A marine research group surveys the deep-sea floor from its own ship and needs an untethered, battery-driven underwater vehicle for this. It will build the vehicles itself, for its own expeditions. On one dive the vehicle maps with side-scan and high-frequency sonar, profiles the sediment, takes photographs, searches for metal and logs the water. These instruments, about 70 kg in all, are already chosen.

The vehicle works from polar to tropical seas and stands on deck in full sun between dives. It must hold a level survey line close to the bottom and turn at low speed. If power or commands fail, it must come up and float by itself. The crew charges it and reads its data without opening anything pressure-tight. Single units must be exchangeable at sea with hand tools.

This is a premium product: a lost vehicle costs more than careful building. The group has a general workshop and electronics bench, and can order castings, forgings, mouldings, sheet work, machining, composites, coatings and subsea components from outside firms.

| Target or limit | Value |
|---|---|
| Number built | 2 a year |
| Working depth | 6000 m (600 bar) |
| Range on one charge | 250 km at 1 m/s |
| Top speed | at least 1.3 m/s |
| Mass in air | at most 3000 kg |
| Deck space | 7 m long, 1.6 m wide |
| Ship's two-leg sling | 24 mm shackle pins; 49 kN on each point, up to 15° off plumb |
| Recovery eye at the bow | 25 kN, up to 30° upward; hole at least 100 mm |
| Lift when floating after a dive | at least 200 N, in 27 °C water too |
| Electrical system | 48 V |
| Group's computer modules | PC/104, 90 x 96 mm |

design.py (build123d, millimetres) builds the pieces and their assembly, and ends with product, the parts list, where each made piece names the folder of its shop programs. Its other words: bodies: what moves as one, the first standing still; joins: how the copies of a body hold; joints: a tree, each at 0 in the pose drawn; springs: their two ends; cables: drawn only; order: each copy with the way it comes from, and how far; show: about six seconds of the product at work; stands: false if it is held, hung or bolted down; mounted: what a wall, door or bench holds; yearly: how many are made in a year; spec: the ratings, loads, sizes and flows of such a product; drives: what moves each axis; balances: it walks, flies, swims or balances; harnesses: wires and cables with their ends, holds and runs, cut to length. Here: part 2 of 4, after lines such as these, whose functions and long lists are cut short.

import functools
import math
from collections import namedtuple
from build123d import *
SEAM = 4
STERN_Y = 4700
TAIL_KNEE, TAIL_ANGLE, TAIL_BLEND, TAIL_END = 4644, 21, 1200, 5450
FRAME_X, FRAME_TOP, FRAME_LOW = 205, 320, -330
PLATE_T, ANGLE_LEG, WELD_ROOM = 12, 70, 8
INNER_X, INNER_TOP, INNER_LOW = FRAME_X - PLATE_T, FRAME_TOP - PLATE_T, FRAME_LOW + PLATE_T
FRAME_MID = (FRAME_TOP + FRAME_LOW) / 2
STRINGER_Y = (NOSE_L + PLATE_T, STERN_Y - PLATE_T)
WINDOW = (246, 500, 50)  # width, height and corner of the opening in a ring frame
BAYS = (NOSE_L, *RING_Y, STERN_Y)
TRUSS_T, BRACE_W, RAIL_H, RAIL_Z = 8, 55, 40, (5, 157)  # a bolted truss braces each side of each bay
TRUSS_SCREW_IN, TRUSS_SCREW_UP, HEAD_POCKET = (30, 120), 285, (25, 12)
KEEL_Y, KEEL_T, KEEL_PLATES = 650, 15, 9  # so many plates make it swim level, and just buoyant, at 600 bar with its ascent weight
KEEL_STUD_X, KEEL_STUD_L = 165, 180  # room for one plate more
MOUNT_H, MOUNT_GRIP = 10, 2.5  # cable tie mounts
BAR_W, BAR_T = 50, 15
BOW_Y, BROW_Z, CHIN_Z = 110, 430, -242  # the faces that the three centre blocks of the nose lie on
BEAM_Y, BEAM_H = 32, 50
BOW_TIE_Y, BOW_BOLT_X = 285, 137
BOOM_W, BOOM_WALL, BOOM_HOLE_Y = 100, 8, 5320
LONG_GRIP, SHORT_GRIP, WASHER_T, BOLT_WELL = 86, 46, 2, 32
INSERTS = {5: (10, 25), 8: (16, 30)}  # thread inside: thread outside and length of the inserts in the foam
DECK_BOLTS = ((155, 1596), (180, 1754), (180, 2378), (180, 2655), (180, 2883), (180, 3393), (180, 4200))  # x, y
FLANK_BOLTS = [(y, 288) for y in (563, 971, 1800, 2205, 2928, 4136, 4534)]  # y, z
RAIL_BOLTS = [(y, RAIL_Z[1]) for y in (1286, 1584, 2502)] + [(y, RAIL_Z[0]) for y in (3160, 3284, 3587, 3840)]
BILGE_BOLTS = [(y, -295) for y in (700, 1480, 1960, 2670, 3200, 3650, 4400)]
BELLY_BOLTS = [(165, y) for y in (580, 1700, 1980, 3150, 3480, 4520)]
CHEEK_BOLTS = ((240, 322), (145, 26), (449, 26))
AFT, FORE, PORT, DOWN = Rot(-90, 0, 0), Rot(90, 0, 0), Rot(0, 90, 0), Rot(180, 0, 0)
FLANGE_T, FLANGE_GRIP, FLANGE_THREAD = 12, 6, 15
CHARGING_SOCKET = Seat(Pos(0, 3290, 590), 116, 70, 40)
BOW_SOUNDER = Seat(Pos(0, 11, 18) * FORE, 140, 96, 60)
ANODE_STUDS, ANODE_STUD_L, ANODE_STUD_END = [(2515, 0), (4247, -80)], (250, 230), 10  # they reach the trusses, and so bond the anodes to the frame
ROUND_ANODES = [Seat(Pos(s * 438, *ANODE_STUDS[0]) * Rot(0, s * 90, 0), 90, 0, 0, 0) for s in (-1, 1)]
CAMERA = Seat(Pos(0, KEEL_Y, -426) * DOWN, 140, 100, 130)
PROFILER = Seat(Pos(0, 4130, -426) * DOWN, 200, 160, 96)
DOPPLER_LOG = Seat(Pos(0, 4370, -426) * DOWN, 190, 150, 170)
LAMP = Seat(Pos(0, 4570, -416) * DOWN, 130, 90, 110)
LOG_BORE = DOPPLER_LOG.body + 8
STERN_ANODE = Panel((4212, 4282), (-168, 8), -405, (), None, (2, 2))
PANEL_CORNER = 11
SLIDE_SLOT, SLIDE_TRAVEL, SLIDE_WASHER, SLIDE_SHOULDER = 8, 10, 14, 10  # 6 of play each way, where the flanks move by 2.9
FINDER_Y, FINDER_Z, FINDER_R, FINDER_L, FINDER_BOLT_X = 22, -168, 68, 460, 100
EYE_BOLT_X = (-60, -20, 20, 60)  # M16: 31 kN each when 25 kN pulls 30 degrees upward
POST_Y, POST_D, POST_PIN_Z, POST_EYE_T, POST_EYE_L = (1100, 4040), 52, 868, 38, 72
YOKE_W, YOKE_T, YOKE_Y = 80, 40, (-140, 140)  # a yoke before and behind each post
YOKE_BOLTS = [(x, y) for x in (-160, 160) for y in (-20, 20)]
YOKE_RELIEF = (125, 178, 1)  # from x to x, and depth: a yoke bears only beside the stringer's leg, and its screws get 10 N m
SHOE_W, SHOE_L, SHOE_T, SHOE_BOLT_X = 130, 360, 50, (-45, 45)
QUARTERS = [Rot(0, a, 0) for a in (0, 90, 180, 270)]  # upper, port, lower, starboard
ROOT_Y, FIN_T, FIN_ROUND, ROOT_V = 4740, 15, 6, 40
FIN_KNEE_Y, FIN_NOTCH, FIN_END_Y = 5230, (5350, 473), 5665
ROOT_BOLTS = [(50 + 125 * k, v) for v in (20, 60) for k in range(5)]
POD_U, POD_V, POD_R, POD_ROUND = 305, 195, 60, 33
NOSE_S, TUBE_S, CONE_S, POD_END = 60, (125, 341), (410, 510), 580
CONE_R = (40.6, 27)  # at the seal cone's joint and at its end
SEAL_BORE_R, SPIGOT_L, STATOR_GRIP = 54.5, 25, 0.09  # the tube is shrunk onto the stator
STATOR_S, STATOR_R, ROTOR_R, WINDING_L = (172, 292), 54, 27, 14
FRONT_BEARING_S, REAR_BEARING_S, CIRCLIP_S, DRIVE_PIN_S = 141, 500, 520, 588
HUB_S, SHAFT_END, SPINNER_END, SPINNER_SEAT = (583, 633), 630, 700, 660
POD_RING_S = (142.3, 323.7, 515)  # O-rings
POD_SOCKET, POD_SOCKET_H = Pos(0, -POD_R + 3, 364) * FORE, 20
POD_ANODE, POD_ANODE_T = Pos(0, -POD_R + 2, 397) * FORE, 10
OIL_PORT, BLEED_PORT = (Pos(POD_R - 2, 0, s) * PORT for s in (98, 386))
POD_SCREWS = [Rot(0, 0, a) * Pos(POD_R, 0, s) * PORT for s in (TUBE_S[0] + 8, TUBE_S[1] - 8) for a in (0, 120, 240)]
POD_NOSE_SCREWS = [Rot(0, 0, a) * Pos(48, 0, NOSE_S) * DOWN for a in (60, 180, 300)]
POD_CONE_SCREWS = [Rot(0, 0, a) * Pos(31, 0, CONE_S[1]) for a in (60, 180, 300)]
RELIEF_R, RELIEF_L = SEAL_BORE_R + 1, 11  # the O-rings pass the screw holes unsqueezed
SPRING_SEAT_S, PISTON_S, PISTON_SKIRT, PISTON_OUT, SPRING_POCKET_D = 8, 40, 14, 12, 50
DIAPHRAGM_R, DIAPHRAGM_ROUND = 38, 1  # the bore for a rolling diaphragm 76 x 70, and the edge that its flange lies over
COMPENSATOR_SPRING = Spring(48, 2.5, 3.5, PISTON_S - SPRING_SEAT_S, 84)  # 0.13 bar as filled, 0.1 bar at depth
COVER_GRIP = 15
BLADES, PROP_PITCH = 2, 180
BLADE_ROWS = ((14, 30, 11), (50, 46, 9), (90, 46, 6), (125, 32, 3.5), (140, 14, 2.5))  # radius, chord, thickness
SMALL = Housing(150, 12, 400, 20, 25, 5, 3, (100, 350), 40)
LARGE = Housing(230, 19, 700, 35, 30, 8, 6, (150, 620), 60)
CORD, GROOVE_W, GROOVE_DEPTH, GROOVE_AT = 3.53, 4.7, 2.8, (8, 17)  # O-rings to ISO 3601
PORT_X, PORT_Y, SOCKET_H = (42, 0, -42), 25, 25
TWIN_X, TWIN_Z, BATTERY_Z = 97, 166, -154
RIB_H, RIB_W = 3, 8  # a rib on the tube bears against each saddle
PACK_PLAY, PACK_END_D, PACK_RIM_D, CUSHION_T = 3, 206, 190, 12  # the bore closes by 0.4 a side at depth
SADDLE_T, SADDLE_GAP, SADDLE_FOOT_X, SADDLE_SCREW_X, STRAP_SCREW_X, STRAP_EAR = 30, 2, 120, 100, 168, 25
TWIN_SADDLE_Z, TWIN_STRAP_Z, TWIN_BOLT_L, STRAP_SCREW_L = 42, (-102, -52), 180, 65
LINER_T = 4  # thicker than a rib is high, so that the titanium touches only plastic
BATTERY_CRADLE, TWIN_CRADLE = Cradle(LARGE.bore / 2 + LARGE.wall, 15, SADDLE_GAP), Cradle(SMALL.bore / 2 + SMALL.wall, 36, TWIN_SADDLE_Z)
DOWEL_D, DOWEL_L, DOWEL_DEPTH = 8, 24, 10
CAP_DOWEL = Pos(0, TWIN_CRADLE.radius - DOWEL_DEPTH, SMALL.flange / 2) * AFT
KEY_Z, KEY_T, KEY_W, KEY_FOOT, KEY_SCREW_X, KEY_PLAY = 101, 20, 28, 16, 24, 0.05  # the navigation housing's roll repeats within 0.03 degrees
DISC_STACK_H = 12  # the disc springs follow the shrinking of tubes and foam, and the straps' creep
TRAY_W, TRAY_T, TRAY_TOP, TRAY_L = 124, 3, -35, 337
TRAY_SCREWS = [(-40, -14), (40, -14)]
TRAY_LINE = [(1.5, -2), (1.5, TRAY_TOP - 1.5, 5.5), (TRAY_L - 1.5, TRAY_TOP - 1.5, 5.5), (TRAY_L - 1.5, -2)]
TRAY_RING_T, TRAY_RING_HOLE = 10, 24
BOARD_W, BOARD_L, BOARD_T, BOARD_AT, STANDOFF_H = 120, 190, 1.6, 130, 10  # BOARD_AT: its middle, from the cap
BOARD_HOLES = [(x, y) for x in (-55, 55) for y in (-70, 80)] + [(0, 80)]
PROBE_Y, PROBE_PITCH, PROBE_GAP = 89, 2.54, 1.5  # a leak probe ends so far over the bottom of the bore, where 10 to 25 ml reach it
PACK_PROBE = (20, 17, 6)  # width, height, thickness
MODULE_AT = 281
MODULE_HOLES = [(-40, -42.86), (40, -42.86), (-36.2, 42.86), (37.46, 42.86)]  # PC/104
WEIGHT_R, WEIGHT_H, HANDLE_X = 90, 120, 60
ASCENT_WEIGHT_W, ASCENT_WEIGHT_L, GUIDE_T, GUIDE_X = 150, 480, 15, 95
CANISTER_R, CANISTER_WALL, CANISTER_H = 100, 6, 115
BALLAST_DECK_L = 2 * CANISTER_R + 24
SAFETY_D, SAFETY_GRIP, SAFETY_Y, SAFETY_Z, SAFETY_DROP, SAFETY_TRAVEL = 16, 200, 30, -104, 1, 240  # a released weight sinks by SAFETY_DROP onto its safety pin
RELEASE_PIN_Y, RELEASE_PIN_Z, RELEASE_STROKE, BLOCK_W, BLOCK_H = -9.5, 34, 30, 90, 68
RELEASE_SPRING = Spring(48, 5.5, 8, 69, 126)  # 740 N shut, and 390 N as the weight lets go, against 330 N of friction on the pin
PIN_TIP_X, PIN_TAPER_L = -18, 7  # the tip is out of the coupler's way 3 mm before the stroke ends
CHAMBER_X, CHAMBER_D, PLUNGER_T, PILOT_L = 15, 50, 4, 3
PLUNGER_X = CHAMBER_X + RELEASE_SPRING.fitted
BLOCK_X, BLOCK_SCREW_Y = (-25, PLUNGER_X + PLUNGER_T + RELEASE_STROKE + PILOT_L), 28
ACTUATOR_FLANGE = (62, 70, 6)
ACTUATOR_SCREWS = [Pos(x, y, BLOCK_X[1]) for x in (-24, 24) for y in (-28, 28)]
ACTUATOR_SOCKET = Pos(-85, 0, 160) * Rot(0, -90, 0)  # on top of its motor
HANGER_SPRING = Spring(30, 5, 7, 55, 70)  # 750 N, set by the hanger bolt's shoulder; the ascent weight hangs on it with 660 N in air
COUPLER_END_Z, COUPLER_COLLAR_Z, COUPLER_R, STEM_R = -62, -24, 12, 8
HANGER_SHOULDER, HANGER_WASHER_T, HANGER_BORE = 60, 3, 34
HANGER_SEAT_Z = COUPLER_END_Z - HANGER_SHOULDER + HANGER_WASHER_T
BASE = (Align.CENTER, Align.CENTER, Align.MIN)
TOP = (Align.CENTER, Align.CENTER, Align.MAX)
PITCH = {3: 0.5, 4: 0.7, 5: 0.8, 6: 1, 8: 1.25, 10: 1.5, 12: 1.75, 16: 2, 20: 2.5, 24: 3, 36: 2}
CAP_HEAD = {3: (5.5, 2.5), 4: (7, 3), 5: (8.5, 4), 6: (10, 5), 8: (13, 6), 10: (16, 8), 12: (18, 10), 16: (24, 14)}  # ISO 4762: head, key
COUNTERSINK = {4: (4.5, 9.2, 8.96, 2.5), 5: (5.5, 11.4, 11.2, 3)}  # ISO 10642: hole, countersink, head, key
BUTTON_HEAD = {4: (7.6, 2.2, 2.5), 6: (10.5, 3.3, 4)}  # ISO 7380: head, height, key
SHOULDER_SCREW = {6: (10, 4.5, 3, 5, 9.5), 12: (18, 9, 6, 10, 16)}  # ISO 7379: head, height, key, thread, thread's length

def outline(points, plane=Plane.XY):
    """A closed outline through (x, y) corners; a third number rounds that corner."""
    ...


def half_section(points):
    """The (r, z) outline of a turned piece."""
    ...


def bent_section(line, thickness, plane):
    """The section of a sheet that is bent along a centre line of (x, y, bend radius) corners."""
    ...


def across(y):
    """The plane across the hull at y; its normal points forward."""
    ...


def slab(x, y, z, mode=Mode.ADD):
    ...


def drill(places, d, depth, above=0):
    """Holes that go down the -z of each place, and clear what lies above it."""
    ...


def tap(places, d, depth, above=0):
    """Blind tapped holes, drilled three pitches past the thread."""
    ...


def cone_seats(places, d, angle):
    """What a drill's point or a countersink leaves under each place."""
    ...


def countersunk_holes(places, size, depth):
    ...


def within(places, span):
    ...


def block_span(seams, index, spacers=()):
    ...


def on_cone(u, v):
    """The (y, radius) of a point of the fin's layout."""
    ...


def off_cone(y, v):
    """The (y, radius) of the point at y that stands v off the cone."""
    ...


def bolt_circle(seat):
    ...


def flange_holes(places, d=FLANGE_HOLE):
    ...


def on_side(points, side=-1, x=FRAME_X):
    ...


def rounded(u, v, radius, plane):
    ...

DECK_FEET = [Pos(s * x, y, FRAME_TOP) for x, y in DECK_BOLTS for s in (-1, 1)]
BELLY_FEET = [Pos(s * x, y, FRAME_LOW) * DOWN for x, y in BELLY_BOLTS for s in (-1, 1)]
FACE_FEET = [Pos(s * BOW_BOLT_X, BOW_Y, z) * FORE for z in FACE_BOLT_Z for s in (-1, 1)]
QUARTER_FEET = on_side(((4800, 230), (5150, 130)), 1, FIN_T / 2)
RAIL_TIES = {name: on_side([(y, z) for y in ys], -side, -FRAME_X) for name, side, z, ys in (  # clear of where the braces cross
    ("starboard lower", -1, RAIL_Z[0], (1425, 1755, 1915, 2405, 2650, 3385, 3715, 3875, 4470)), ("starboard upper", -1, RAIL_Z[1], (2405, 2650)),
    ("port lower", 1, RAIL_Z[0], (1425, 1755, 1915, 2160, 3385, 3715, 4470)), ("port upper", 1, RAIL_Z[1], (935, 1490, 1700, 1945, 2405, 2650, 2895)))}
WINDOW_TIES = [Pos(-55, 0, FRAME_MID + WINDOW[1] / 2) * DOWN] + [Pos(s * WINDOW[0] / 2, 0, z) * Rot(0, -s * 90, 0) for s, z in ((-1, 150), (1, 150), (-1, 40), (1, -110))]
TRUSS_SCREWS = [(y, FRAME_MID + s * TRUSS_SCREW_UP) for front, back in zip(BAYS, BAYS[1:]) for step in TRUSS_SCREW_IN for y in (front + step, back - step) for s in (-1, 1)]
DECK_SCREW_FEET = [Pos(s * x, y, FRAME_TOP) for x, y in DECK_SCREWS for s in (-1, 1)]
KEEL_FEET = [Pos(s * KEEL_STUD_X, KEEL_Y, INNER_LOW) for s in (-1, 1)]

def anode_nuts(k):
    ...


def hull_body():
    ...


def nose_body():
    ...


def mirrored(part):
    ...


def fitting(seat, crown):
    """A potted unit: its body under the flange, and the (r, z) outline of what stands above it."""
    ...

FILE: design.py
def make_echo_sounder():
    r = BOW_SOUNDER.body / 2
    with BuildPart() as sounder:
        revolve(half_section([(0, -BOW_SOUNDER.depth), (r, -BOW_SOUNDER.depth, 2), (r, 0), (42.5, 0), (42.5, FLANGE_T, 2), (0, FLANGE_T)]), Axis.Z)
    return sounder.part


def make_charging_socket():
    """Takes the charging and data lead. Its flange stays screwed to the deck; the sealing cap in its middle comes out with a key."""
    with BuildPart() as socket:
        add(fitting(CHARGING_SOCKET, [(CHARGING_SOCKET.flange / 2, FLANGE_T, 1), (31, FLANGE_T), (31, 4), (30, 4), (30, FLANGE_T), (0, FLANGE_T)]))
        with BuildSketch(Plane.XY.offset(FLANGE_T)):
            RegularPolygon(5, 6, major_radius=False)
        extrude(amount=-8, mode=Mode.SUBTRACT)
    return socket.part


def anode(blank, nut_seat):
    with BuildPart() as zinc:
        add(blank)
        drill([nut_seat], 8.4, 30)
        drill([nut_seat], 22, 0, 30)
    return zinc.part


def make_round_anode():
    return anode(fitting(ROUND_ANODES[0], [(45, 14, 2), (0, 14)]), ROUND_ANODES[0].place.inverse() * anode_nuts(0)[0])


def make_stern_anode():
    return anode(flank_panel(STERN_ANODE), anode_nuts(1)[0])


def make_camera():
    return fitting(CAMERA, [(70, 20, 2), (44, 20), (38, 10), (0, 10)])


def make_profiler():
    return fitting(PROFILER, [(100, FLANGE_T), (82, FLANGE_T), (80, 22, 4), (0, 22)])


def make_doppler_log():
    with BuildPart() as log:
        add(fitting(DOPPLER_LOG, [(95, FLANGE_T), (0, FLANGE_T)]))
        with Locations(*[Rot(0, 0, 45 + 90 * k) * Pos(44, 0, 10) * Rot(0, 20, 0) for k in range(4)]):
            Cylinder(27, 26)  # four beams
    return log.part


def make_lamp():
    return fitting(LAMP, [(65, FLANGE_T), (42, FLANGE_T), (42, 26, 12), (0, 26)])


def flank_panel(panel):
    with BuildPart() as unit:
        extrude(rounded(panel.y, panel.z, PANEL_CORNER, Plane.YZ.offset(panel.floor)), amount=-100)
        add(hull_body(), mode=Mode.INTERSECT)
        flange_holes(on_side(panel.screws[:1], x=-panel.floor))
        for y, z in panel.screws[1:]:  # the slots point at the first screw
            for width, floor in ((SLIDE_SLOT, panel.floor), (SLIDE_WASHER + 2, panel.floor - FLANGE_GRIP)):
                with BuildSketch(Plane.YZ.offset(floor)):
                    with Locations((y, z)):
                        SlotCenterToCenter(SLIDE_TRAVEL, width, rotation=90 if y == panel.screws[0][0] else 0)
                extrude(amount=-100, mode=Mode.SUBTRACT)
    return unit.part


def make_finder():
    with BuildPart() as finder:
        Cylinder(FINDER_R, FINDER_L, rotation=(0, 90, 0))
        fillet(finder.edges().filter_by(GeomType.CIRCLE), 55)
        for side in (-1, 1):  # its ends lap over the cheeks
            extrude(outline([(-9, 70), (70, 70), (70, -70), (50, -70)], Plane.YZ.offset(side * (FRAME_X - 2))), amount=40, dir=(side, 0, 0), mode=Mode.SUBTRACT)
        slab((-170, 170), (0, BOW_Y - FINDER_Y), (-55, 55))
        tap([Pos(s * FINDER_BOLT_X, BOW_Y - FINDER_Y, 0) * AFT for s in (-1, 1)], 8, 20)
    return finder.part


# ---- Welded frame. Its long members are drawn from the hull's datum.
def stringer(z, up, holes):
    """A starboard corner angle, tapped for what is bolted to it."""
    x, leg, t = -FRAME_X, ANGLE_LEG, PLATE_T
    with BuildPart() as angle:
        corners = [(x, z), (x + leg, z), (x + leg, z + up * t), (x + t, z + up * t), (x + t, z + up * leg), (x, z + up * leg)]
        extrude(outline(corners, across(STRINGER_Y[0])), amount=STRINGER_Y[1] - STRINGER_Y[0], dir=(0, 1, 0))
        for d, places in holes.items():
            drill([place for place in places if place.position.X < 0], d, t)
    return angle.part


def make_upper_starboard_stringer():
    yokes = [Pos(x, post + step + y, FRAME_TOP) for post in POST_Y for step in YOKE_Y for x, y in YOKE_BOLTS]
    return stringer(FRAME_TOP, -1, {8: DECK_FEET + on_side(FLANK_BOLTS), 16: DECK_SCREW_FEET, 10: yokes + on_side(TRUSS_SCREWS)})


def make_upper_port_stringer():
    return mirrored(make_upper_starboard_stringer())


def make_lower_starboard_stringer():
    return stringer(FRAME_LOW, 1, {8: BELLY_FEET + on_side(BILGE_BOLTS), 10: on_side(TRUSS_SCREWS), 12: KEEL_FEET})


def make_lower_port_stringer():
    return mirrored(make_lower_starboard_stringer())


def make_ring_frame():
    with BuildPart() as ring:
        with BuildSketch(Plane.XZ):
            with Locations((0, FRAME_MID)):
                Rectangle(2 * INNER_X, INNER_TOP - INNER_LOW)
                RectangleRounded(*WINDOW, mode=Mode.SUBTRACT)
            with Locations(*[(s * INNER_X, z + RAIL_H) for s in (-1, 1) for z in RAIL_Z]):
                RectangleRounded(60, 50, 12, mode=Mode.SUBTRACT)  # cable ways over the rails
        extrude(amount=PLATE_T / 2, both=True)
        tap(WINDOW_TIES, 4, 12)
    return ring.part


def make_fore_bulkhead():
    with BuildPart() as bulkhead:
        with BuildSketch(Plane.XZ):
            with Locations((0, FRAME_MID)):
                Rectangle(2 * FRAME_X, FRAME_TOP - FRAME_LOW)
                RectangleRounded(*WINDOW, mode=Mode.SUBTRACT)
        extrude(amount=-PLATE_T)
        tap([Pos(0, PLATE_T / 2, 0) * tie for tie in WINDOW_TIES], 4, 12)
    return bulkhead.part


def make_stern_bulkhead():
    with BuildPart() as bulkhead:
        with BuildSketch(Plane.XZ):
            with Locations((0, FRAME_MID)):
                Rectangle(2 * FRAME_X, FRAME_TOP - FRAME_LOW)
            with GridLocations(200, 320, 2, 2):
                RectangleRounded(110, 160, 30, mode=Mode.SUBTRACT)
            Circle(40, mode=Mode.SUBTRACT)  # thruster cables
        extrude(amount=PLATE_T)
    return bulkhead.part


def make_bow_bulkhead():
    with BuildPart() as bulkhead:
        slab((-INNER_X, INNER_X), (BOW_Y, BOW_Y + PLATE_T), (CHIN_Z, BROW_Z - BEAM_H))
        for z, d in ((200, 180), (BOW_SOUNDER.place.position.Z, 60), (FINDER_Z, 60)):
            drill([Pos(0, BOW_Y, z) * FORE], d, PLATE_T)
        drill(FACE_FEET, 8, PLATE_T)
        drill([Pos(s * FINDER_BOLT_X, BOW_Y, FINDER_Z) * FORE for s in (-1, 1)], 9, PLATE_T)
    return bulkhead.part


def make_bow_plate():
    """Its painted edge shows in the seam beside the cheek."""
    with BuildPart() as plate:
        add(nose_body())
        extrude(section(section_by=Plane.YZ.offset(FRAME_X), mode=Mode.PRIVATE), amount=PLATE_T, dir=(-1, 0, 0), mode=Mode.REPLACE)
        with BuildSketch(Plane.YZ.offset(FRAME_X)):
            with Locations((FINDER_Y, FINDER_Z)):
                Circle(FINDER_R + SEAM / 2)
            with Locations((300, -120), (300, 170)):
                RectangleRounded(240, 190, 50)
        extrude(amount=-PLATE_T, mode=Mode.SUBTRACT)
        drill(on_side(CHEEK_BOLTS, 1), 8, PLATE_T)
    return plate.part


def make_bow_beam():
    depth = BOW_Y + PLATE_T - BEAM_Y
    with BuildPart() as beam:
        slab((-INNER_X, INNER_X), (0, depth), (-BEAM_H / 2, BEAM_H / 2))
        drill([Pos(x, 0, 0) * FORE for x in EYE_BOLT_X], 17, depth)
    return beam.part


def make_bow_tie():
    with BuildPart() as tie:
        Box(2 * INNER_X, BAR_W, BAR_T, align=BASE)
        drill([Pos(s * BOW_BOLT_X, 0, BAR_T) for s in (-1, 1)], 8, BAR_T)
    return tie.part


def make_cross_bar():
    with BuildPart() as bar:
        Box(2 * INNER_X, BAR_W, BAR_T, align=BASE)
        drill([Pos(s * SADDLE_SCREW_X, 0, BAR_T) for s in (-1, 1)], 11, BAR_T)
    return bar.part


def make_side_truss(bay):
    """Braces a bay, carries foam bolts and cables on its two rails, and comes off to free what is in the bay."""
    span, height = block_span(BAYS, bay), FRAME_TOP - FRAME_LOW
    middle, length = sum(span) / 2, span[1] - span[0]
    slope = math.degrees(math.atan2(2 * TRUSS_SCREW_UP, length - 2 * TRUSS_SCREW_IN[0]))
    ties = sorted({(place.position.Y, place.position.Z) for places in RAIL_TIES.values() for place in places})
    with BuildSketch() as openings:
        with Locations((middle, FRAME_MID)):
            Rectangle(length - 2 * RAIL_H, height - 2 * ANGLE_LEG)
            for side in (-1, 1):
                Rectangle(2 * length, BRACE_W, rotation=side * slope, mode=Mode.SUBTRACT)
        with Locations(*[(middle, z) for z in RAIL_Z]):
            Rectangle(length, RAIL_H, mode=Mode.SUBTRACT)
        add([face for face in openings.faces() if face.area > 4000], mode=Mode.REPLACE)
        fillet(openings.vertices(), 6)
    with BuildPart() as truss:
        with BuildSketch(Plane.YZ):
            with Locations((middle, FRAME_MID)):
                RectangleRounded(length, height - 2 * SEAM, 6)
            add(openings.sketch, mode=Mode.SUBTRACT)
        extrude(amount=TRUSS_T)
        for d, points in ((10.5, TRUSS_SCREWS), (10, FLANK_BOLTS + BILGE_BOLTS), (8, RAIL_BOLTS + ANODE_STUDS), (4, ties)):
            drill(within(on_side(points, 1, TRUSS_T), span), d, TRUSS_T)
    return truss.part


def make_keel_plate():
    with BuildPart() as plate:
        with BuildSketch():
            RectangleRounded(2 * INNER_X - 6, 260, 12)
            Circle(CAMERA.body / 2 + 5, mode=Mode.SUBTRACT)
            with GridLocations(2 * KEEL_STUD_X, KEEL_Y - BELLY_BOLTS[0][1], 2, 3):  # for the studs, and the tips of the belly bolts
                Circle(7, mode=Mode.SUBTRACT)
        extrude(amount=KEEL_T)
    return plate.part


def make_log_deck():
    with BuildPart() as deck:
        Box(2 * INNER_X, DOPPLER_LOG.flange + 24, PLATE_T, align=BASE)
        Hole(LOG_BORE / 2)
    return deck.part


def make_log_tube():
    """Holds the Doppler log to the frame, and so true to the inertial unit."""
    length = INNER_LOW - DOPPLER_LOG.place.position.Z
    with BuildPart() as tube:
        Cylinder(DOPPLER_LOG.flange / 2, length, align=TOP)
        Hole(LOG_BORE / 2)
        tap(bolt_circle(DOPPLER_LOG), 5, FLANGE_THREAD)
    return tube.part


def make_tie_mount():
    with BuildPart() as mount:
        Box(16, 22, MOUNT_H, align=BASE)
        slab((-8, 8), (-4.5, 4.5), (5, 7.5), Mode.SUBTRACT)
        drill([Pos(0, 0, MOUNT_GRIP)], 4.5, MOUNT_GRIP)
        drill([Pos(0, 0, MOUNT_GRIP)], 8.5, 0, MOUNT_H)
    return mount.part


def make_tail_boom():
    with BuildPart() as boom:
        with BuildSketch(Plane.XZ):
            Rectangle(BOOM_W, BOOM_W)
            Rectangle(BOOM_W - 2 * BOOM_WALL, BOOM_W - 2 * BOOM_WALL, mode=Mode.SUBTRACT)
        extrude(amount=STERN_Y + PLATE_T - TAIL_END)
        drill([turn * Pos(0, BOOM_HOLE_Y - STERN_Y, BOOM_W / 2) for turn in QUARTERS], 50, BOOM_WALL)
    return boom.part


def make_boom_end():
    with BuildPart() as end:
        Box(BOOM_W, BOOM_W, PLATE_T, align=TOP)
        Hole(4)
    return end.part


def make_tail_web():
    with BuildPart() as web:
        corners = [(STERN_Y, BOOM_W / 2), (5260, BOOM_W / 2), off_cone(FIN_NOTCH[0] - 10, 0), off_cone(FIN_NOTCH[0] - 10, ROOT_V), on_cone(-45, ROOT_V), off_cone(STERN_Y, 0)]
        extrude(outline(corners, Plane.YZ), amount=FIN_T / 2, both=True)
        drill(on_side([(4950, 190)], 1, FIN_T / 2), 170, FIN_T)
        drill(on_side([on_cone(u, v) for u, v in ROOT_BOLTS if v < ROOT_V], 1, FIN_T / 2), 6.6, FIN_T)
        drill(QUARTER_FEET, 8, FIN_T)
    return web.part


def make_yoke():
    with BuildPart() as yoke:
        Box(2 * INNER_X - 6, YOKE_W, YOKE_T, align=TOP)
        near, far, gap = YOKE_RELIEF
        for start in (near, -far):
            slab((start, start + far - near), (-YOKE_W, YOKE_W), (-gap, 1), Mode.SUBTRACT)
        drill([Pos(x, 0, 0) for x in SHOE_BOLT_X], 17.5, YOKE_T)
        x, y = DECK_BOLTS[-1]
        drill([Pos(s * x, y - POST_Y[1] - YOKE_Y[1], 0) for s in (-1, 1)], 10, YOKE_T)  # for the tips of the stern deck's bolts
        with Locations(*YOKE_BOLTS):
            Hole(5.5)
    return yoke.part


# ---- Pressure housings and their saddles; bonded liners keep the titanium off the aluminium
def cradle_line(cradle, off, mouth):
    """An arc that lies so far off the tube, and runs out in two straight lead-ins."""
    r, flare = cradle.radius + off, math.radians(cradle.flare)
    x = r / math.cos(flare) - mouth * math.tan(flare)
    return [(-x, -mouth), (0, -r / math.sin(flare), r), (x, -mouth)]


def liner_line(cradle):
    return cradle_line(cradle, LINER_T / 2, cradle.mouth - 2)


def liner(cradle):
    with BuildPart() as strip:
        extrude(bent_section(liner_line(cradle), LINER_T, Plane.XY), amount=SADDLE_T / 2, both=True)
    return strip.part


def make_battery_liner():
    return liner(BATTERY_CRADLE)


def make_twin_liner():
    return liner(TWIN_CRADLE)


def make_battery_saddle():
    foot, half = INNER_LOW + BAR_T - BATTERY_Z, STRAP_SCREW_X + 15
    with BuildPart() as saddle:
        side = [(SADDLE_FOOT_X, foot, 5), (half, -50, 20), (half, -SADDLE_GAP, 5)]
        extrude(outline(side + [(-x, *rest) for x, *rest in reversed(side)]), amount=SADDLE_T / 2, both=True)
        extrude(outline(cradle_line(BATTERY_CRADLE, LINER_T, 0)), amount=SADDLE_T, both=True, mode=Mode.SUBTRACT)
        tap([Pos(s * SADDLE_SCREW_X, foot, 0) * FORE for s in (-1, 1)], 10, 23)
        tap([Pos(s * STRAP_SCREW_X, -SADDLE_GAP, 0) * AFT for s in (-1, 1)], 10, 30)
    return saddle.part


def make_battery_strap():
    r, ear = LARGE.bore / 2 + LARGE.wall, STRAP_EAR
    with BuildPart() as strap:
        with BuildSketch() as section:
            Circle(r + 14)
            RectangleRounded(2 * STRAP_SCREW_X + 30, 2 * ear, 5)
            fillet([v for v in section.vertices() if v.Y > 1 and abs(v.X) < STRAP_SCREW_X], 9)
            Circle(r, mode=Mode.SUBTRACT)
            with Locations((0, SADDLE_GAP)):
                Rectangle(2 * FRAME_X, FRAME_X, align=(Align.CENTER, Align.MIN), mode=Mode.INTERSECT)
        extrude(amount=SADDLE_T / 2, both=True)
        drill([Pos(s * STRAP_SCREW_X, ear, 0) * AFT for s in (-1, 1)], 11, ear)
    return strap.part


TWIN_SEATS = [Pos(s * TWIN_X, 0, 0) * Rot(0, 0, 180) for s in (-1, 1)]
KEY_SEAT = Pos(-TWIN_X, KEY_Z, SADDLE_T / 2)


def make_twin_saddle():
    top, half = INNER_TOP - BAR_T - TWIN_Z, INNER_X - 7
    with BuildPart() as saddle:
        side = [(half, TWIN_SADDLE_Z, 3), (half, 80, 20), (SADDLE_FOOT_X, top, 5)]
        extrude(outline(side + [(-x, *rest) for x, *rest in reversed(side)]), amount=SADDLE_T / 2, both=True)
        for seat in TWIN_SEATS:
            extrude(outline(cradle_line(TWIN_CRADLE, LINER_T, 0), Plane(seat)), amount=SADDLE_T, both=True, mode=Mode.SUBTRACT)
        tap([Pos(0, TWIN_SADDLE_Z, 0) * FORE], 10, 28)
        tap([Pos(s * SADDLE_SCREW_X, top, 0) * AFT for s in (-1, 1)], 10, 23)
        tap([KEY_SEAT * Pos(s * KEY_SCREW_X, 0, 0) for s in (-1, 1)], 6, 15)
    return saddle.part


def make_housing_key():
    """A fork that stays on its saddle; the dowel in the navigation housing's cap rises into it."""
    reach, foot = SMALL.saddles[0] - SADDLE_T / 2 - CAP_DOWEL.position.Z, KEY_SCREW_X + 10
    with BuildPart() as key:
        with BuildSketch():
            side = [(foot, 0), (foot, -KEY_FOOT), (KEY_W / 2, -KEY_FOOT, 3.5), (KEY_W / 2, -reach - DOWEL_D, 3)]
            add(outline(side + [(-x, *rest) for x, *rest in reversed(side)]))
            with Locations((0, -reach - DOWEL_D)):
                SlotOverall(4 * DOWEL_D, DOWEL_D + KEY_PLAY, rotation=90, mode=Mode.SUBTRACT)
        extrude(amount=KEY_T / 2, both=True)
        drill([Pos(s * KEY_SCREW_X, 0, 0) * AFT for s in (-1, 1)], 6.2, KEY_FOOT)
    return key.part


def make_twin_strap():
    """Its bolt is undone from the open side, and it slides off over the ends of the housings."""
    (low, top), half = TWIN_STRAP_Z, INNER_X - 13
    with BuildPart() as strap:
        extrude(outline([(-half, low, 30), (half, low, 30), (half, top, 3), (-half, top, 3)]), amount=SADDLE_T / 2, both=True)
        with Locations((-TWIN_X, 0), (TWIN_X, 0)):
            Cylinder(SMALL.bore / 2 + SMALL.wall, SADDLE_T, mode=Mode.SUBTRACT)
        drill([Pos(0, top, 0) * AFT], 11, top - low)
    return strap.part


def cap_bolts(size):
    return [Rot(0, 0, 270 + 360 * k / size.screws) * Pos((size.bore + size.wall) / 2, 0, 0) for k in range(size.screws)]


def groove(r, z, width=GROOVE_W, depth=GROOVE_DEPTH):
    return [(r, z - width / 2), (r - depth, z - width / 2), (r - depth, z + width / 2), (r, z + width / 2)]


def housing_tube(size):
    inner, outer, end = size.bore / 2, size.bore / 2 + size.wall, size.length
    with BuildPart() as tube:
        front, back = (at - size.flange + side * (SADDLE_T / 2 + 0.5) for at, side in zip(size.saddles, (1, -1)))
        rib = [(outer, 0), (outer + RIB_H, 0), (outer + RIB_H, RIB_W), (outer, RIB_W + 2 * RIB_H)]
        ribs = [(r, front + z) for r, z in rib] + [(r, back - z) for r, z in reversed(rib)]
        revolve(half_section([(inner + 1, 0), (outer - 0.5, 0), (outer, 0.5), *ribs, (outer, end - 0.5), (outer - 0.5, end), (inner + 1, end), (inner, end - 3), (inner, 3)]), Axis.Z)
        tap([bolt * face for bolt in cap_bolts(size) for face in (DOWN, Pos(0, 0, end))], size.screw, 2 * size.screw + 1)
    return tube.part


def housing_cap(size, ports):
    spigot, outer, top = size.bore / 2 - 0.04, size.bore / 2 + size.wall, size.flange + size.spigot  # H8/f7
    with BuildPart() as cap:
        grooves = [corner for z in GROOVE_AT for corner in groove(spigot, size.flange + z)]
        revolve(half_section([(0, 0), (outer - 1, 0), (outer, 1), (outer, size.flange), (spigot, size.flange), *grooves, (spigot, top - 1), (spigot - 1, top), (0, top)]), Axis.Z)
        drill([bolt * DOWN for bolt in cap_bolts(size)], {5: 5.5, 8: 9}[size.screw], size.flange)
        drill([Pos(x, y, top) for x, y in ports], 20, top)  # M20 ports
    return cap.part


def make_housing_tube():
    return housing_tube(SMALL)


def make_battery_tube():
    return housing_tube(LARGE)


def make_connector_cap():
    with BuildPart() as cap:
        add(housing_cap(SMALL, [(x, PORT_Y) for x in PORT_X]))
        tap([Pos(x, y, SMALL.flange + SMALL.spigot) for x, y in TRAY_SCREWS], 5, 8)
        drill([CAP_DOWEL], DOWEL_D, 1, DOWEL_L)
        cone_seats([CAP_DOWEL * Pos(0, 0, -1)], DOWEL_D, 118)
    return cap.part


def make_end_cap():
    return housing_cap(SMALL, [(0, 0), (0, SMALL.valve)])


def make_battery_cap():
    return housing_cap(LARGE, [(0, 0), (0, LARGE.valve)])


def make_tray():
    """Carries the board, and leads its heat to the cap; y runs away from the cap."""
    with BuildPart() as tray:
        extrude(bent_section(TRAY_LINE, TRAY_T, Plane.YZ), amount=TRAY_W / 2, both=True)
        drill([Pos(x, 0, z) * FORE for x, z in TRAY_SCREWS], 5.5, TRAY_T)
        drill([Pos(x, TRAY_L, z) * AFT for x, z in TRAY_SCREWS], 5, TRAY_T)
        drill([Pos(x, BOARD_AT - y, TRAY_TOP) for x, y in BOARD_HOLES] + [Pos(x, MODULE_AT + y, TRAY_TOP) for x, y in MODULE_HOLES], 3, TRAY_T)
        drill([Pos(0, BOARD_AT - PROBE_Y, TRAY_TOP)], 8, TRAY_T)
    return tray.part


def make_tray_ring():
    """Centres the tray's far end in the bore, on an O-ring."""
    r, hole = SMALL.bore / 2 - 0.3, TRAY_RING_HOLE / 2
    with BuildPart() as ring:
        revolve(half_section([(hole, 0), (r, 0), *groove(r, TRAY_RING_T / 2, depth=2.7), (r, TRAY_RING_T - 1), (r - 1, TRAY_RING_T), (hole, TRAY_RING_T)]), Axis.Z)
        countersunk_holes([Pos(x, y, TRAY_RING_T) for x, y in TRAY_SCREWS], 5, TRAY_RING_T)
    return ring.part


def bare_board():
    with BuildPart() as board:
        with BuildSketch():
            Rectangle(BOARD_W, BOARD_L)
            with Locations(*BOARD_HOLES):
                Circle(1.6, mode=Mode.SUBTRACT)
            with Locations((-PROBE_PITCH / 2, PROBE_Y), (PROBE_PITCH / 2, PROBE_Y)):
                Circle(0.5, mode=Mode.SUBTRACT)
        extrude(amount=BOARD_T)
    return board.part


def make_leak_probe():
    """Two long pins that hang from the board, through the tray."""
    reach = SMALL.bore / 2 + TRAY_TOP + STANDOFF_H - PROBE_GAP
    with BuildPart() as probe:
        Box(2 * PROBE_PITCH, PROBE_PITCH, PROBE_PITCH, align=TOP)
        with Locations((-PROBE_PITCH / 2, 0, 3), (PROBE_PITCH / 2, 0, 3)):
            Box(0.64, 0.64, reach + 3, align=TOP)
    return probe.part


def make_power_board():
    return bare_board()


def make_drive_board():
    return bare_board()


def make_signal_board():
    return bare_board()


def module(height, fins):
    with BuildPart() as unit:
        Box(90, 96, 3, align=BASE)  # PC/104 outline
        Box(64, 90, height, align=BASE)
        if fins:
            with Locations((0, 0, height)):
                with GridLocations(9, 0, fins, 1):
                    Box(5, 90, 14, align=TOP, mode=Mode.SUBTRACT)
        drill([Pos(x, y, 3) for x, y in MODULE_HOLES], 3.4, 3)
    return unit.part


def make_computer():
    return module(72, 7)


def make_inertial_unit():
    return module(85, 0)


def make_battery_pack():
    length, step = LARGE.length - 2 * (LARGE.spigot + PACK_PLAY), CUSHION_T - PACK_PLAY
    with BuildPart() as pack:
        end = [(0, 0), (PACK_END_D / 2 - 1, 0), (PACK_END_D / 2, 1), (PACK_END_D / 2, step), (LARGE.bore / 2 - PACK_PLAY, step)]
        revolve(half_section(end + [(r, length - z) for r, z in reversed(end)]), Axis.Z)
        drill([Location(DOWN)], PACK_RIM_D, 60 - PACK_PLAY)  # room for its leads
        slab((-PACK_PROBE[0] / 2 - 1, PACK_PROBE[0] / 2 + 1), (-LARGE.bore / 2, 0), (0, step), Mode.SUBTRACT)  # for its leak probe
    return pack.part


def make_pack_probe():
    with BuildPart() as probe:
        Box(*PACK_PROBE, align=(Align.CENTER, Align.MIN, Align.MAX))
    return probe.part


def make_pack_cushion():
    """Holds the pack clear of tube and cap; its gap lies at the bottom, and lets water through to the probe and gas to the relief valve."""
    with BuildPart() as cushion:
        with BuildSketch():
            Circle(LARGE.bore / 2)
            Circle(PACK_END_D / 2, mode=Mode.SUBTRACT)
            Rectangle(40, LARGE.bore, align=(Align.CENTER, Align.MAX), mode=Mode.SUBTRACT)
        extrude(amount=CUSHION_T)
    return cushion.part


def make_bulkhead_connector():
    with BuildPart() as socket:
        with BuildSketch():
            RegularPolygon(15, 6, major_radius=False)
        extrude(amount=10)
        Cylinder(11.5, SOCKET_H, align=BASE)
        Cylinder(10, SMALL.flange + SMALL.spigot, align=TOP)
    return socket.part


def make_relief_valve():
    with BuildPart() as valve:
        with BuildSketch():
            RegularPolygon(15, 6, major_radius=False)
        extrude(amount=8)
        Cylinder(12, 12, align=BASE)  # the poppet's cap
        Cylinder(10, 14, align=TOP)
        drill([Pos(0, 0, -14) * DOWN], 12, 14)
    return valve.part


def screw_plug(d, length, collar):
    with BuildPart() as plug:
        Cylinder(collar / 2, 4, align=BASE)
        Cylinder(d / 2, length, align=TOP)
        with BuildSketch(Plane.XY.offset(4)):
            RegularPolygon(d / 4, 6, major_radius=False)
        extrude(amount=-5, mode=Mode.SUBTRACT)
    return plug.part


def make_pod_nose():
    with BuildPart() as nose:
        stop, pocket = PISTON_S - PISTON_SKIRT - PISTON_OUT, SPRING_POCKET_D / 2
        inside = [(DIAPHRAGM_R, NOSE_S, DIAPHRAGM_ROUND), (DIAPHRAGM_R, stop), (pocket, stop), (pocket, SPRING_SEAT_S), (3, SPRING_SEAT_S)]
        revolve(half_section([(3, 0), (POD_R, 0, POD_ROUND), (POD_R, NOSE_S), *inside]), Axis.Z)
        drill(POD_NOSE_SCREWS, 4.5, 0, COVER_GRIP)
        drill([screw * Pos(0, 0, COVER_GRIP) for screw in POD_NOSE_SCREWS], 7.5, 0, NOSE_S)
    return nose.part


def make_diaphragm():
    with BuildPart() as diaphragm:
        wet = [(0, 45), (35, 45), (35, 38, 1.4), (DIAPHRAGM_R, 38, 1.4), (DIAPHRAGM_R, NOSE_S), (43.5, NOSE_S)]  # the fold lets the piston go 12 out and 24 in
        oiled = [(43.5, NOSE_S + 2), (37, NOSE_S + 2), (37, 39, 0.4), (36, 39, 0.4), (36, 46), (0, 46)]
        revolve(half_section(wet + oiled), Axis.Z)
    return diaphragm.part


def make_piston():
    with BuildPart() as piston:
        rim, pocket = PISTON_S - PISTON_SKIRT, SPRING_POCKET_D / 2
        revolve(half_section([(0, PISTON_S), (pocket, PISTON_S), (pocket, rim), (35, rim), (35, 45, 2), (0, 45)]), Axis.Z)
    return piston.part


def coil_spring(size):  # the room that the coils take
    with BuildPart() as spring:
        Cylinder(size.outer / 2, size.fitted, align=BASE)
        Cylinder(size.outer / 2 - size.wire, size.fitted, align=BASE, mode=Mode.SUBTRACT)
    return spring.part


def make_compensator_spring():
    return coil_spring(COMPENSATOR_SPRING)

def make_front_carrier():
    spigot, end = SEAL_BORE_R - 0.04, TUBE_S[0] + SPIGOT_L
    with BuildPart() as carrier:
        land = [(RELIEF_R - 0.04, TUBE_S[0]), (RELIEF_R - 0.04, TUBE_S[0] + RELIEF_L), (spigot, TUBE_S[0] + RELIEF_L + 1)]
        outside = [(POD_R, NOSE_S), (POD_R, TUBE_S[0]), *land, *groove(spigot, POD_RING_S[0]), (spigot, end - 1), (spigot - 1, end)]
        inside = [(16.5, end), (16, end - 0.5), (16, FRONT_BEARING_S - 0.5), (13, FRONT_BEARING_S - 0.5), (13, 122), (DIAPHRAGM_R, 122), (DIAPHRAGM_R, NOSE_S + 1.6), (43.5, NOSE_S + 1.6), (43.5, NOSE_S)]
        revolve(half_section(outside + inside), Axis.Z)
        tap(POD_SCREWS[:3], 4, 15)
        tap(POD_NOSE_SCREWS, 4, 11)
        drill([OIL_PORT], 16, 0, 5)
        drill([OIL_PORT], 8, 22)
        drill([Pos(0, s * 27, end) for s in (-1, 1)], 8, 30)  # oil ways
    return carrier.part


def make_motor_tube():
    front, back = TUBE_S
    mouth = [(RELIEF_R + 0.5, 0), (RELIEF_R, 0.5), (RELIEF_R, RELIEF_L + 0.5), (SEAL_BORE_R, RELIEF_L + 3.5)]
    with BuildPart() as tube:
        rear_bore = [*[(r, back - z) for r, z in mouth], (SEAL_BORE_R, back - SPIGOT_L - 1), (STATOR_R, back - SPIGOT_L - 3), (STATOR_R, STATOR_S[0])]
        front_bore = [(52, STATOR_S[0]), (52, front + SPIGOT_L + 1), (SEAL_BORE_R, front + SPIGOT_L + 1), *[(r, front + z) for r, z in reversed(mouth)]]
        revolve(half_section([(POD_R, front), (POD_R, back), *rear_bore, *front_bore]), Axis.Z)
        countersunk_holes(POD_SCREWS, 4, 8)
    return tube.part


def make_rear_carrier():
    spigot, start = SEAL_BORE_R - 0.04, TUBE_S[1] - SPIGOT_L
    with BuildPart() as carrier:
        land = [(spigot, TUBE_S[1] - RELIEF_L - 1), (RELIEF_R - 0.04, TUBE_S[1] - RELIEF_L), (RELIEF_R - 0.04, TUBE_S[1])]
        outside = [(spigot - 1, start), (spigot, start + 1), *groove(spigot, POD_RING_S[1]), *land, (POD_R, TUBE_S[1]), (POD_R, CONE_S[0]), (CONE_R[0], CONE_S[1])]
        pilot = [(23.97, CONE_S[1]), *groove(23.97, POD_RING_S[2], 2.7, 1.5), (23.97, CIRCLIP_S - 1), (23.3, CIRCLIP_S - 0.3)]
        inside = [(18, CIRCLIP_S - 0.3), (17.5, CIRCLIP_S - 0.8), (17.5, REAR_BEARING_S), (12.5, REAR_BEARING_S), (12.5, 392), (42, 392), (42, start)]
        revolve(half_section(outside + pilot + inside), Axis.Z)
        drill(POD_SCREWS[3:], 4, 13.2)
        drill(POD_SCREWS[3:], 4 - PITCH[4], 14.4)
        tap(POD_CONE_SCREWS, 4, 11)
        drill([POD_SOCKET], 30, 0, 5)
        drill([POD_SOCKET], 16, 18)
        drill([BLEED_PORT], 18, 0, 5)
        drill([BLEED_PORT], 8, 18)
        drill([POD_ANODE], 25, 0, 5)  # left bare under the anode
        tap([POD_ANODE], 5, 12)
    return carrier.part


def make_seal_cone():
    with BuildPart() as cone:
        seal = [(13.4, POD_END), (13, POD_END - 1), (13, POD_END - 8), (9, POD_END - 8)]
        inside = [(9, CIRCLIP_S + 8), (15, CIRCLIP_S + 8), (15, CIRCLIP_S), (24, CIRCLIP_S), (24, CONE_S[1] + 1.5), (24.6, CONE_S[1])]
        revolve(half_section([(CONE_R[0], CONE_S[1]), (CONE_R[1], POD_END), *seal, *inside]), Axis.Z)
        drill(POD_CONE_SCREWS, 4.5, 0, COVER_GRIP)
        drill([screw * Pos(4.2, 0, COVER_GRIP) for screw in POD_CONE_SCREWS], 16, 0, 60)  # open scallops for the heads
    return cone.part


def make_shaft():
    end = SHAFT_END
    with BuildPart() as shaft:
        front = [(0, FRONT_BEARING_S), (7, FRONT_BEARING_S), (7.505, FRONT_BEARING_S + 0.5), (7.505, FRONT_BEARING_S + 9), (9.5, FRONT_BEARING_S + 9), (9.98, FRONT_BEARING_S + 10), (9.98, STATOR_S[1]), (11, STATOR_S[1])]
        rear = [(11, REAR_BEARING_S), (8.505, REAR_BEARING_S), *groove(8.505, CIRCLIP_S + 0.55, 1.1, 0.405), (8.505, CIRCLIP_S + 4), (7.5, CIRCLIP_S + 7), (7.5, end - 3), (6.5, end), (0, end)]
        revolve(half_section(front + rear), Axis.Z)  # bearing seats k5
        drill([Pos(0, 0, DRIVE_PIN_S) * PORT], 5, 10, 10)
        tap([Pos(0, 0, end)], 6, 17)
    return shaft.part


def make_stator():
    front, back = STATOR_S
    with BuildPart() as stator:
        rear_winding = [(50, back), (50, back + WINDING_L, 4), (30, back + WINDING_L, 4), (30, back)]
        front_winding = [(30, front), (30, front - WINDING_L, 4), (50, front - WINDING_L, 4), (50, front)]
        revolve(half_section([(STATOR_R + STATOR_GRIP / 2, front), (STATOR_R + STATOR_GRIP / 2, back), *rear_winding, (ROTOR_R + 1, back), (ROTOR_R + 1, front), *front_winding]), Axis.Z)
    return stator.part


def make_rotor():
    length = STATOR_S[1] - STATOR_S[0]
    with BuildPart() as rotor:
        Cylinder(ROTOR_R, length, align=BASE)
        Cylinder(10, length, align=BASE, mode=Mode.SUBTRACT)
        with PolarLocations(ROTOR_R, 8):
            Box(6, 1, length, align=BASE, mode=Mode.SUBTRACT)  # between the magnets
    return rotor.part


def make_pod_connector():
    with BuildPart() as socket:
        with BuildSketch():
            RegularPolygon(12, 6, major_radius=False)
        extrude(amount=8)
        Cylinder(8.5, POD_SOCKET_H, align=BASE)
        Cylinder(8, 15, align=TOP)
    return socket.part


def make_fill_valve():
    with BuildPart() as valve:
        add(screw_plug(8, 16, 14))
        drill([Pos(0, 0, -16) * DOWN], 3, 8)
    return valve.part


def make_shaft_seal():
    with BuildPart() as seal:
        revolve(half_section([(9, 0), (12.6, 0), (13, 0.7), (13, 6.3), (12.6, 7), (11.5, 7), (11.5, 2), (9.6, 2), (10, 6), (9.1, 6.6), (7.5, 5), (9, 2)]), Axis.Z)
    return seal.part


def make_circlip():
    with BuildPart() as clip:
        with BuildSketch():
            with Locations((0, 0.5)):
                Circle(10)
            with Locations((0, -9.5)):
                Rectangle(10, 4)
            Circle(8.1, mode=Mode.SUBTRACT)
            Rectangle(3.3, 14, align=(Align.CENTER, Align.MAX), mode=Mode.SUBTRACT)
        extrude(amount=1)
    return clip.part


@functools.cache
def make_right_propeller():
    length = HUB_S[1] - HUB_S[0]
    with BuildPart() as propeller:
        for radius, chord, thickness in BLADE_ROWS:
            with BuildSketch(Plane.YZ.offset(radius)):
                with Locations((0, length / 2)):
                    Ellipse(chord / 2, thickness / 2, rotation=math.degrees(math.atan2(PROP_PITCH, 2 * math.pi * radius)))
        blade = loft(mode=Mode.PRIVATE)
        Cone(26, 21, length, align=BASE)
        with PolarLocations(0, BLADES, 180):
            add(blade)
        drill([Pos(0, 0, length)], 15.3, length)
        Box(32, 5.3, DRIVE_PIN_S + 2.5 - HUB_S[0], align=BASE, mode=Mode.SUBTRACT)  # slot for the drive pin
    return propeller.part


def make_left_propeller():
    return mirrored(make_right_propeller())


def make_spinner():
    with BuildPart() as spinner:
        pilot = [(3.3, SHAFT_END), (7, SHAFT_END), (7.5, SHAFT_END + 0.5), (7.5, HUB_S[1])]  # the screw clamps it to the shaft, past the nylon hub
        revolve(half_section([*pilot, (21, HUB_S[1]), (11, SPINNER_END, 5), (5.5, SPINNER_END), (5.5, SPINNER_SEAT), (3.3, SPINNER_SEAT)]), Axis.Z)
    return spinner.part


# ---- Ballast release
SAFETY_LINE = Pos(0, SAFETY_Y, SAFETY_Z) * Rot(0, -90, 0)  # its z points to starboard


def make_ballast_deck():
    with BuildPart() as deck:
        Box(2 * INNER_X, BALLAST_DECK_L, PLATE_T, align=TOP)
        Hole(COUPLER_R + 1)
        with Locations((0, -BLOCK_SCREW_Y), (0, BLOCK_SCREW_Y)):
            Hole(3)
    return deck.part


def make_canister():
    with BuildPart() as canister:
        Cylinder(CANISTER_R, CANISTER_H, align=TOP)
        Cylinder(CANISTER_R - CANISTER_WALL, CANISTER_H, align=TOP, mode=Mode.SUBTRACT)
        drill([Pos(0, 0, PLATE_T) * SAFETY_LINE], SAFETY_D, CANISTER_R, CANISTER_R)
    return canister.part


def make_weight_guide():
    with BuildPart() as guide:
        extrude(outline([(-CANISTER_R, -CANISTER_H, 20), (CANISTER_R, -CANISTER_H, 20), (CANISTER_R, 0), (-CANISTER_R, 0)], Plane.YZ), amount=GUIDE_T)
        drill([Pos(0, 0, PLATE_T) * SAFETY_LINE], SAFETY_D, GUIDE_T)
    return guide.part


def weight_holes():
    top, low = Pos(0, 0, -PLATE_T), Pos(0, 0, -PLATE_T - WEIGHT_H) * DOWN
    drill([top], 2 * COUPLER_R + 1, 0.3 - COUPLER_COLLAR_Z - PLATE_T)
    drill([top], 2 * STEM_R + 0.5, WEIGHT_H)
    drill([low], HANGER_BORE, HANGER_SEAT_Z + HANGER_SPRING.fitted + PLATE_T + WEIGHT_H)
    drill([SAFETY_LINE], SAFETY_D + 2 * SAFETY_DROP, WEIGHT_R, WEIGHT_R)
    tap([low * Pos(s * HANDLE_X, 0, 0) for s in (-1, 1)], 8, 16)  # for the loading jack's plate


def make_drop_weight():
    top, low = -PLATE_T, -PLATE_T - WEIGHT_H
    with BuildPart() as weight:
        revolve(half_section([(0, low), (WEIGHT_R - 3, low), (WEIGHT_R, low + 3), (WEIGHT_R, top - 3), (WEIGHT_R - 3, top), (0, top)]), Axis.Z)
        weight_holes()
    return weight.part


def make_ascent_weight():
    with BuildPart() as weight:
        with Locations((0, 0, -PLATE_T)):
            Box(ASCENT_WEIGHT_W, ASCENT_WEIGHT_L, WEIGHT_H, align=TOP)
        weight_holes()
    return weight.part


def make_safety_pin():
    """Carries the weight on deck and under the crane, whatever the release does; it is drawn by a lanyard in the water, before the slings let go."""
    with BuildPart() as pin:
        r, tip = SAFETY_D / 2 - 0.05, -SAFETY_GRIP - 12
        revolve(half_section([(0, tip), (r - 3, tip), (r, tip + 6), (r, 0), (11, 0), (11, 16, 2), (0, 16)]), Axis.Z)
        with Locations(Pos(0, 0, 30) * PORT):
            Torus(20, 2)
    return pin.part


def make_hanger_spring():
    return coil_spring(HANGER_SPRING)


def make_release_spring():
    return coil_spring(RELEASE_SPRING)


def make_coupler():
    """The pin passes through one side of its groove, so the weight goes in at any turn."""
    low, top = COUPLER_END_Z, RELEASE_PIN_Z + 18
    with BuildPart() as coupler:
        head = [*groove(COUPLER_R, RELEASE_PIN_Z - 1, 10, 7), (COUPLER_R, top - 5), (COUPLER_R - 5, top), (0, top)]
        revolve(half_section([(0, low), (STEM_R, low), (STEM_R, COUPLER_COLLAR_Z), (COUPLER_R, COUPLER_COLLAR_Z), *head]), Axis.Z)
        tap([Pos(0, 0, low) * DOWN], 10, 19)
    return coupler.part


def make_release_block():
    line = Pos(0, RELEASE_PIN_Y, RELEASE_PIN_Z) * PORT
    with BuildPart() as block:
        slab(BLOCK_X, (-BLOCK_W / 2, BLOCK_W / 2), (0, BLOCK_H))
        drill([Pos(0, 0, BLOCK_H)], 2 * COUPLER_R + 0.3, BLOCK_H)
        drill([Pos(0, s * BLOCK_SCREW_Y, BLOCK_H) for s in (-1, 1)], 6.6, BLOCK_H)
        mouth = [line * Pos(0, 0, BLOCK_X[1])]
        drill(mouth, 8.1, BLOCK_X[1] - BLOCK_X[0])
        drill(mouth, CHAMBER_D, BLOCK_X[1] - CHAMBER_X)
        tap([line * screw for screw in ACTUATOR_SCREWS], 5, 21)
        drill([Pos(x, RELEASE_PIN_Y, BLOCK_H) for x in (30, 100)], 6, BLOCK_H - RELEASE_PIN_Z)  # the spring's chamber floods
    return block.part


def make_release_pin():
    with BuildPart() as pin:
        tail = [(r, PLUNGER_X + z) for r, z in ((4, 0), (1.9, 0), (1.9, 2), (2.5, 2), (2.5, 8.5), (2, 9), (0, 9))]  # M5
        revolve(half_section([(0, PIN_TIP_X), (1.5, PIN_TIP_X), (4, PIN_TIP_X + PIN_TAPER_L), *tail]), Axis.Z)  # its taper draws the coupler up, and the weight off its safety pin
    return pin.part


def make_actuator_case():
    """Its motor pushes the pin shut, and its magnet clutch keeps it so; without current the rod is free, and the release spring draws the pin."""
    face, pilot, floor = BLOCK_X[1], CHAMBER_D / 2 - 0.1, PLUNGER_X + 68 + RELEASE_STROKE
    with BuildPart() as case:
        with Locations((0, 0, face)):
            Box(*ACTUATOR_FLANGE, align=BASE)
        fillet(case.edges().filter_by(Axis.Z), 6)
        revolve(half_section([(0, face - PILOT_L), (pilot - 0.5, face - PILOT_L), (pilot, face - PILOT_L + 0.5), (pilot, face), (28, face), (28, face + 66, 3), (0, face + 66)]), Axis.Z)
        with Locations(ACTUATOR_SOCKET):
            Cylinder(22, 70, align=TOP)
        drill([Pos(0, 0, floor)], 16.1, floor)
        drill(ACTUATOR_SCREWS, 5.5, 0, ACTUATOR_FLANGE[2])
    return case.part


def make_actuator_rod():
    with BuildPart() as rod:
        revolve(half_section([(r, PLUNGER_X + z) for r, z in ((2.5, 0), (CHAMBER_D / 2 - 1, 0), (CHAMBER_D / 2 - 1, PLUNGER_T), (8, PLUNGER_T), (8, 68), (0, 68), (0, 11), (2.5, 11))]), Axis.Z)
    return rod.part


# ---- Standard parts
def cap_screw(d, length, washer=0, discs=0):
    """ISO 4762; a captive washer, if it has one, bears on z = 0, and disc springs so far across may lie between it and the head."""
    head, key = CAP_HEAD[d]
    lift = DISC_STACK_H if discs else WASHER_T if washer else 0
    with BuildPart() as screw:
        with Locations((0, 0, lift)):
            Cylinder(head / 2, d, align=BASE)
            Cylinder(d / 2, length, align=TOP)
        if washer:
            Cylinder(washer / 2, WASHER_T, align=BASE)
        if discs:
            Cylinder(discs / 2, lift, align=BASE)
        with BuildSketch(Plane.XY.offset(lift + d)):
            RegularPolygon(key / 2, 6, major_radius=False)
        extrude(amount=-d / 2, mode=Mode.SUBTRACT)
    return screw.part


def shoulder_screw(d, length, grip, washer, discs=0):
    """ISO 7379; its shoulder seats on z = 0, its captive washer lies on the grip, and disc springs may lie between that and the head."""
    head, height, key, thread_d, thread_l = SHOULDER_SCREW[d]
    with BuildPart() as screw:
        Cylinder(thread_d / 2, thread_l, align=TOP)
        Cylinder(d / 2, length, align=BASE)
        with Locations((0, 0, grip)):
            Cylinder(washer / 2, 1 if discs else length - grip, align=BASE)
            if discs:
                Cylinder(discs / 2, length - grip, align=BASE)
        with Locations((0, 0, length)):
            Cylinder(head / 2, height, align=BASE)
        with BuildSketch(Plane.XY.offset(length + height)):
            RegularPolygon(key / 2, 6, major_radius=False)
        extrude(amount=-height / 2, mode=Mode.SUBTRACT)
    return screw.part


def button_screw(d, length):
    head, height, key = BUTTON_HEAD[d]
    with BuildPart() as screw:
        revolve(half_section([(0, -length), (d / 2, -length), (d / 2, 0), (head / 2, 0), (head / 2, height, 0.8 * height), (0, height)]), Axis.Z)
        with BuildSketch(Plane.XY.offset(height)):
            RegularPolygon(key / 2, 6, major_radius=False)
        extrude(amount=-0.6 * height, mode=Mode.SUBTRACT)
    return screw.part


def countersunk_screw(d, length):
    head, key = COUNTERSINK[d][2:]
    with BuildPart() as screw:
        revolve(half_section([(0, -length), (d / 2, -length), (d / 2, (d - head) / 2), (head / 2, 0), (0, 0)]), Axis.Z)
        with BuildSketch():
            RegularPolygon(key / 2, 6, major_radius=False)
        extrude(amount=-0.4 * d, mode=Mode.SUBTRACT)
    return screw.part


def nut(d, flats, height):
    with BuildPart() as part:
        with BuildSketch():
            RegularPolygon(flats / 2, 6, major_radius=False)
            Circle(d / 2, mode=Mode.SUBTRACT)
        extrude(amount=height)
    return part.part


def rod(d, length, align):
    with BuildPart() as part:
        Cylinder(d / 2, length, align=align)
    return part.part


def make_insert(size):
    outer, length = INSERTS[size]
    with BuildPart() as insert:
        Cylinder(outer / 2, length, align=TOP)
        Hole(size / 2)
    return insert.part


def make_standoff():
    with BuildPart() as standoff:
        with BuildSketch():
            RegularPolygon(2.75, 6, major_radius=False)
        extrude(amount=STANDOFF_H)
        Cylinder(1.5, 6, align=TOP)
        drill([Pos(0, 0, STANDOFF_H)], 3, 6)
    return standoff.part


def o_ring(bore, cord):
    with BuildPart() as ring:
        Torus((bore + cord) / 2, cord / 2)
    return ring.part


def plain_ring(inner, outer, width):
    with BuildPart() as ring:
        Cylinder(outer / 2, width, align=BASE)
        Cylinder(inner / 2, width, align=BASE, mode=Mode.SUBTRACT)
    return ring.part
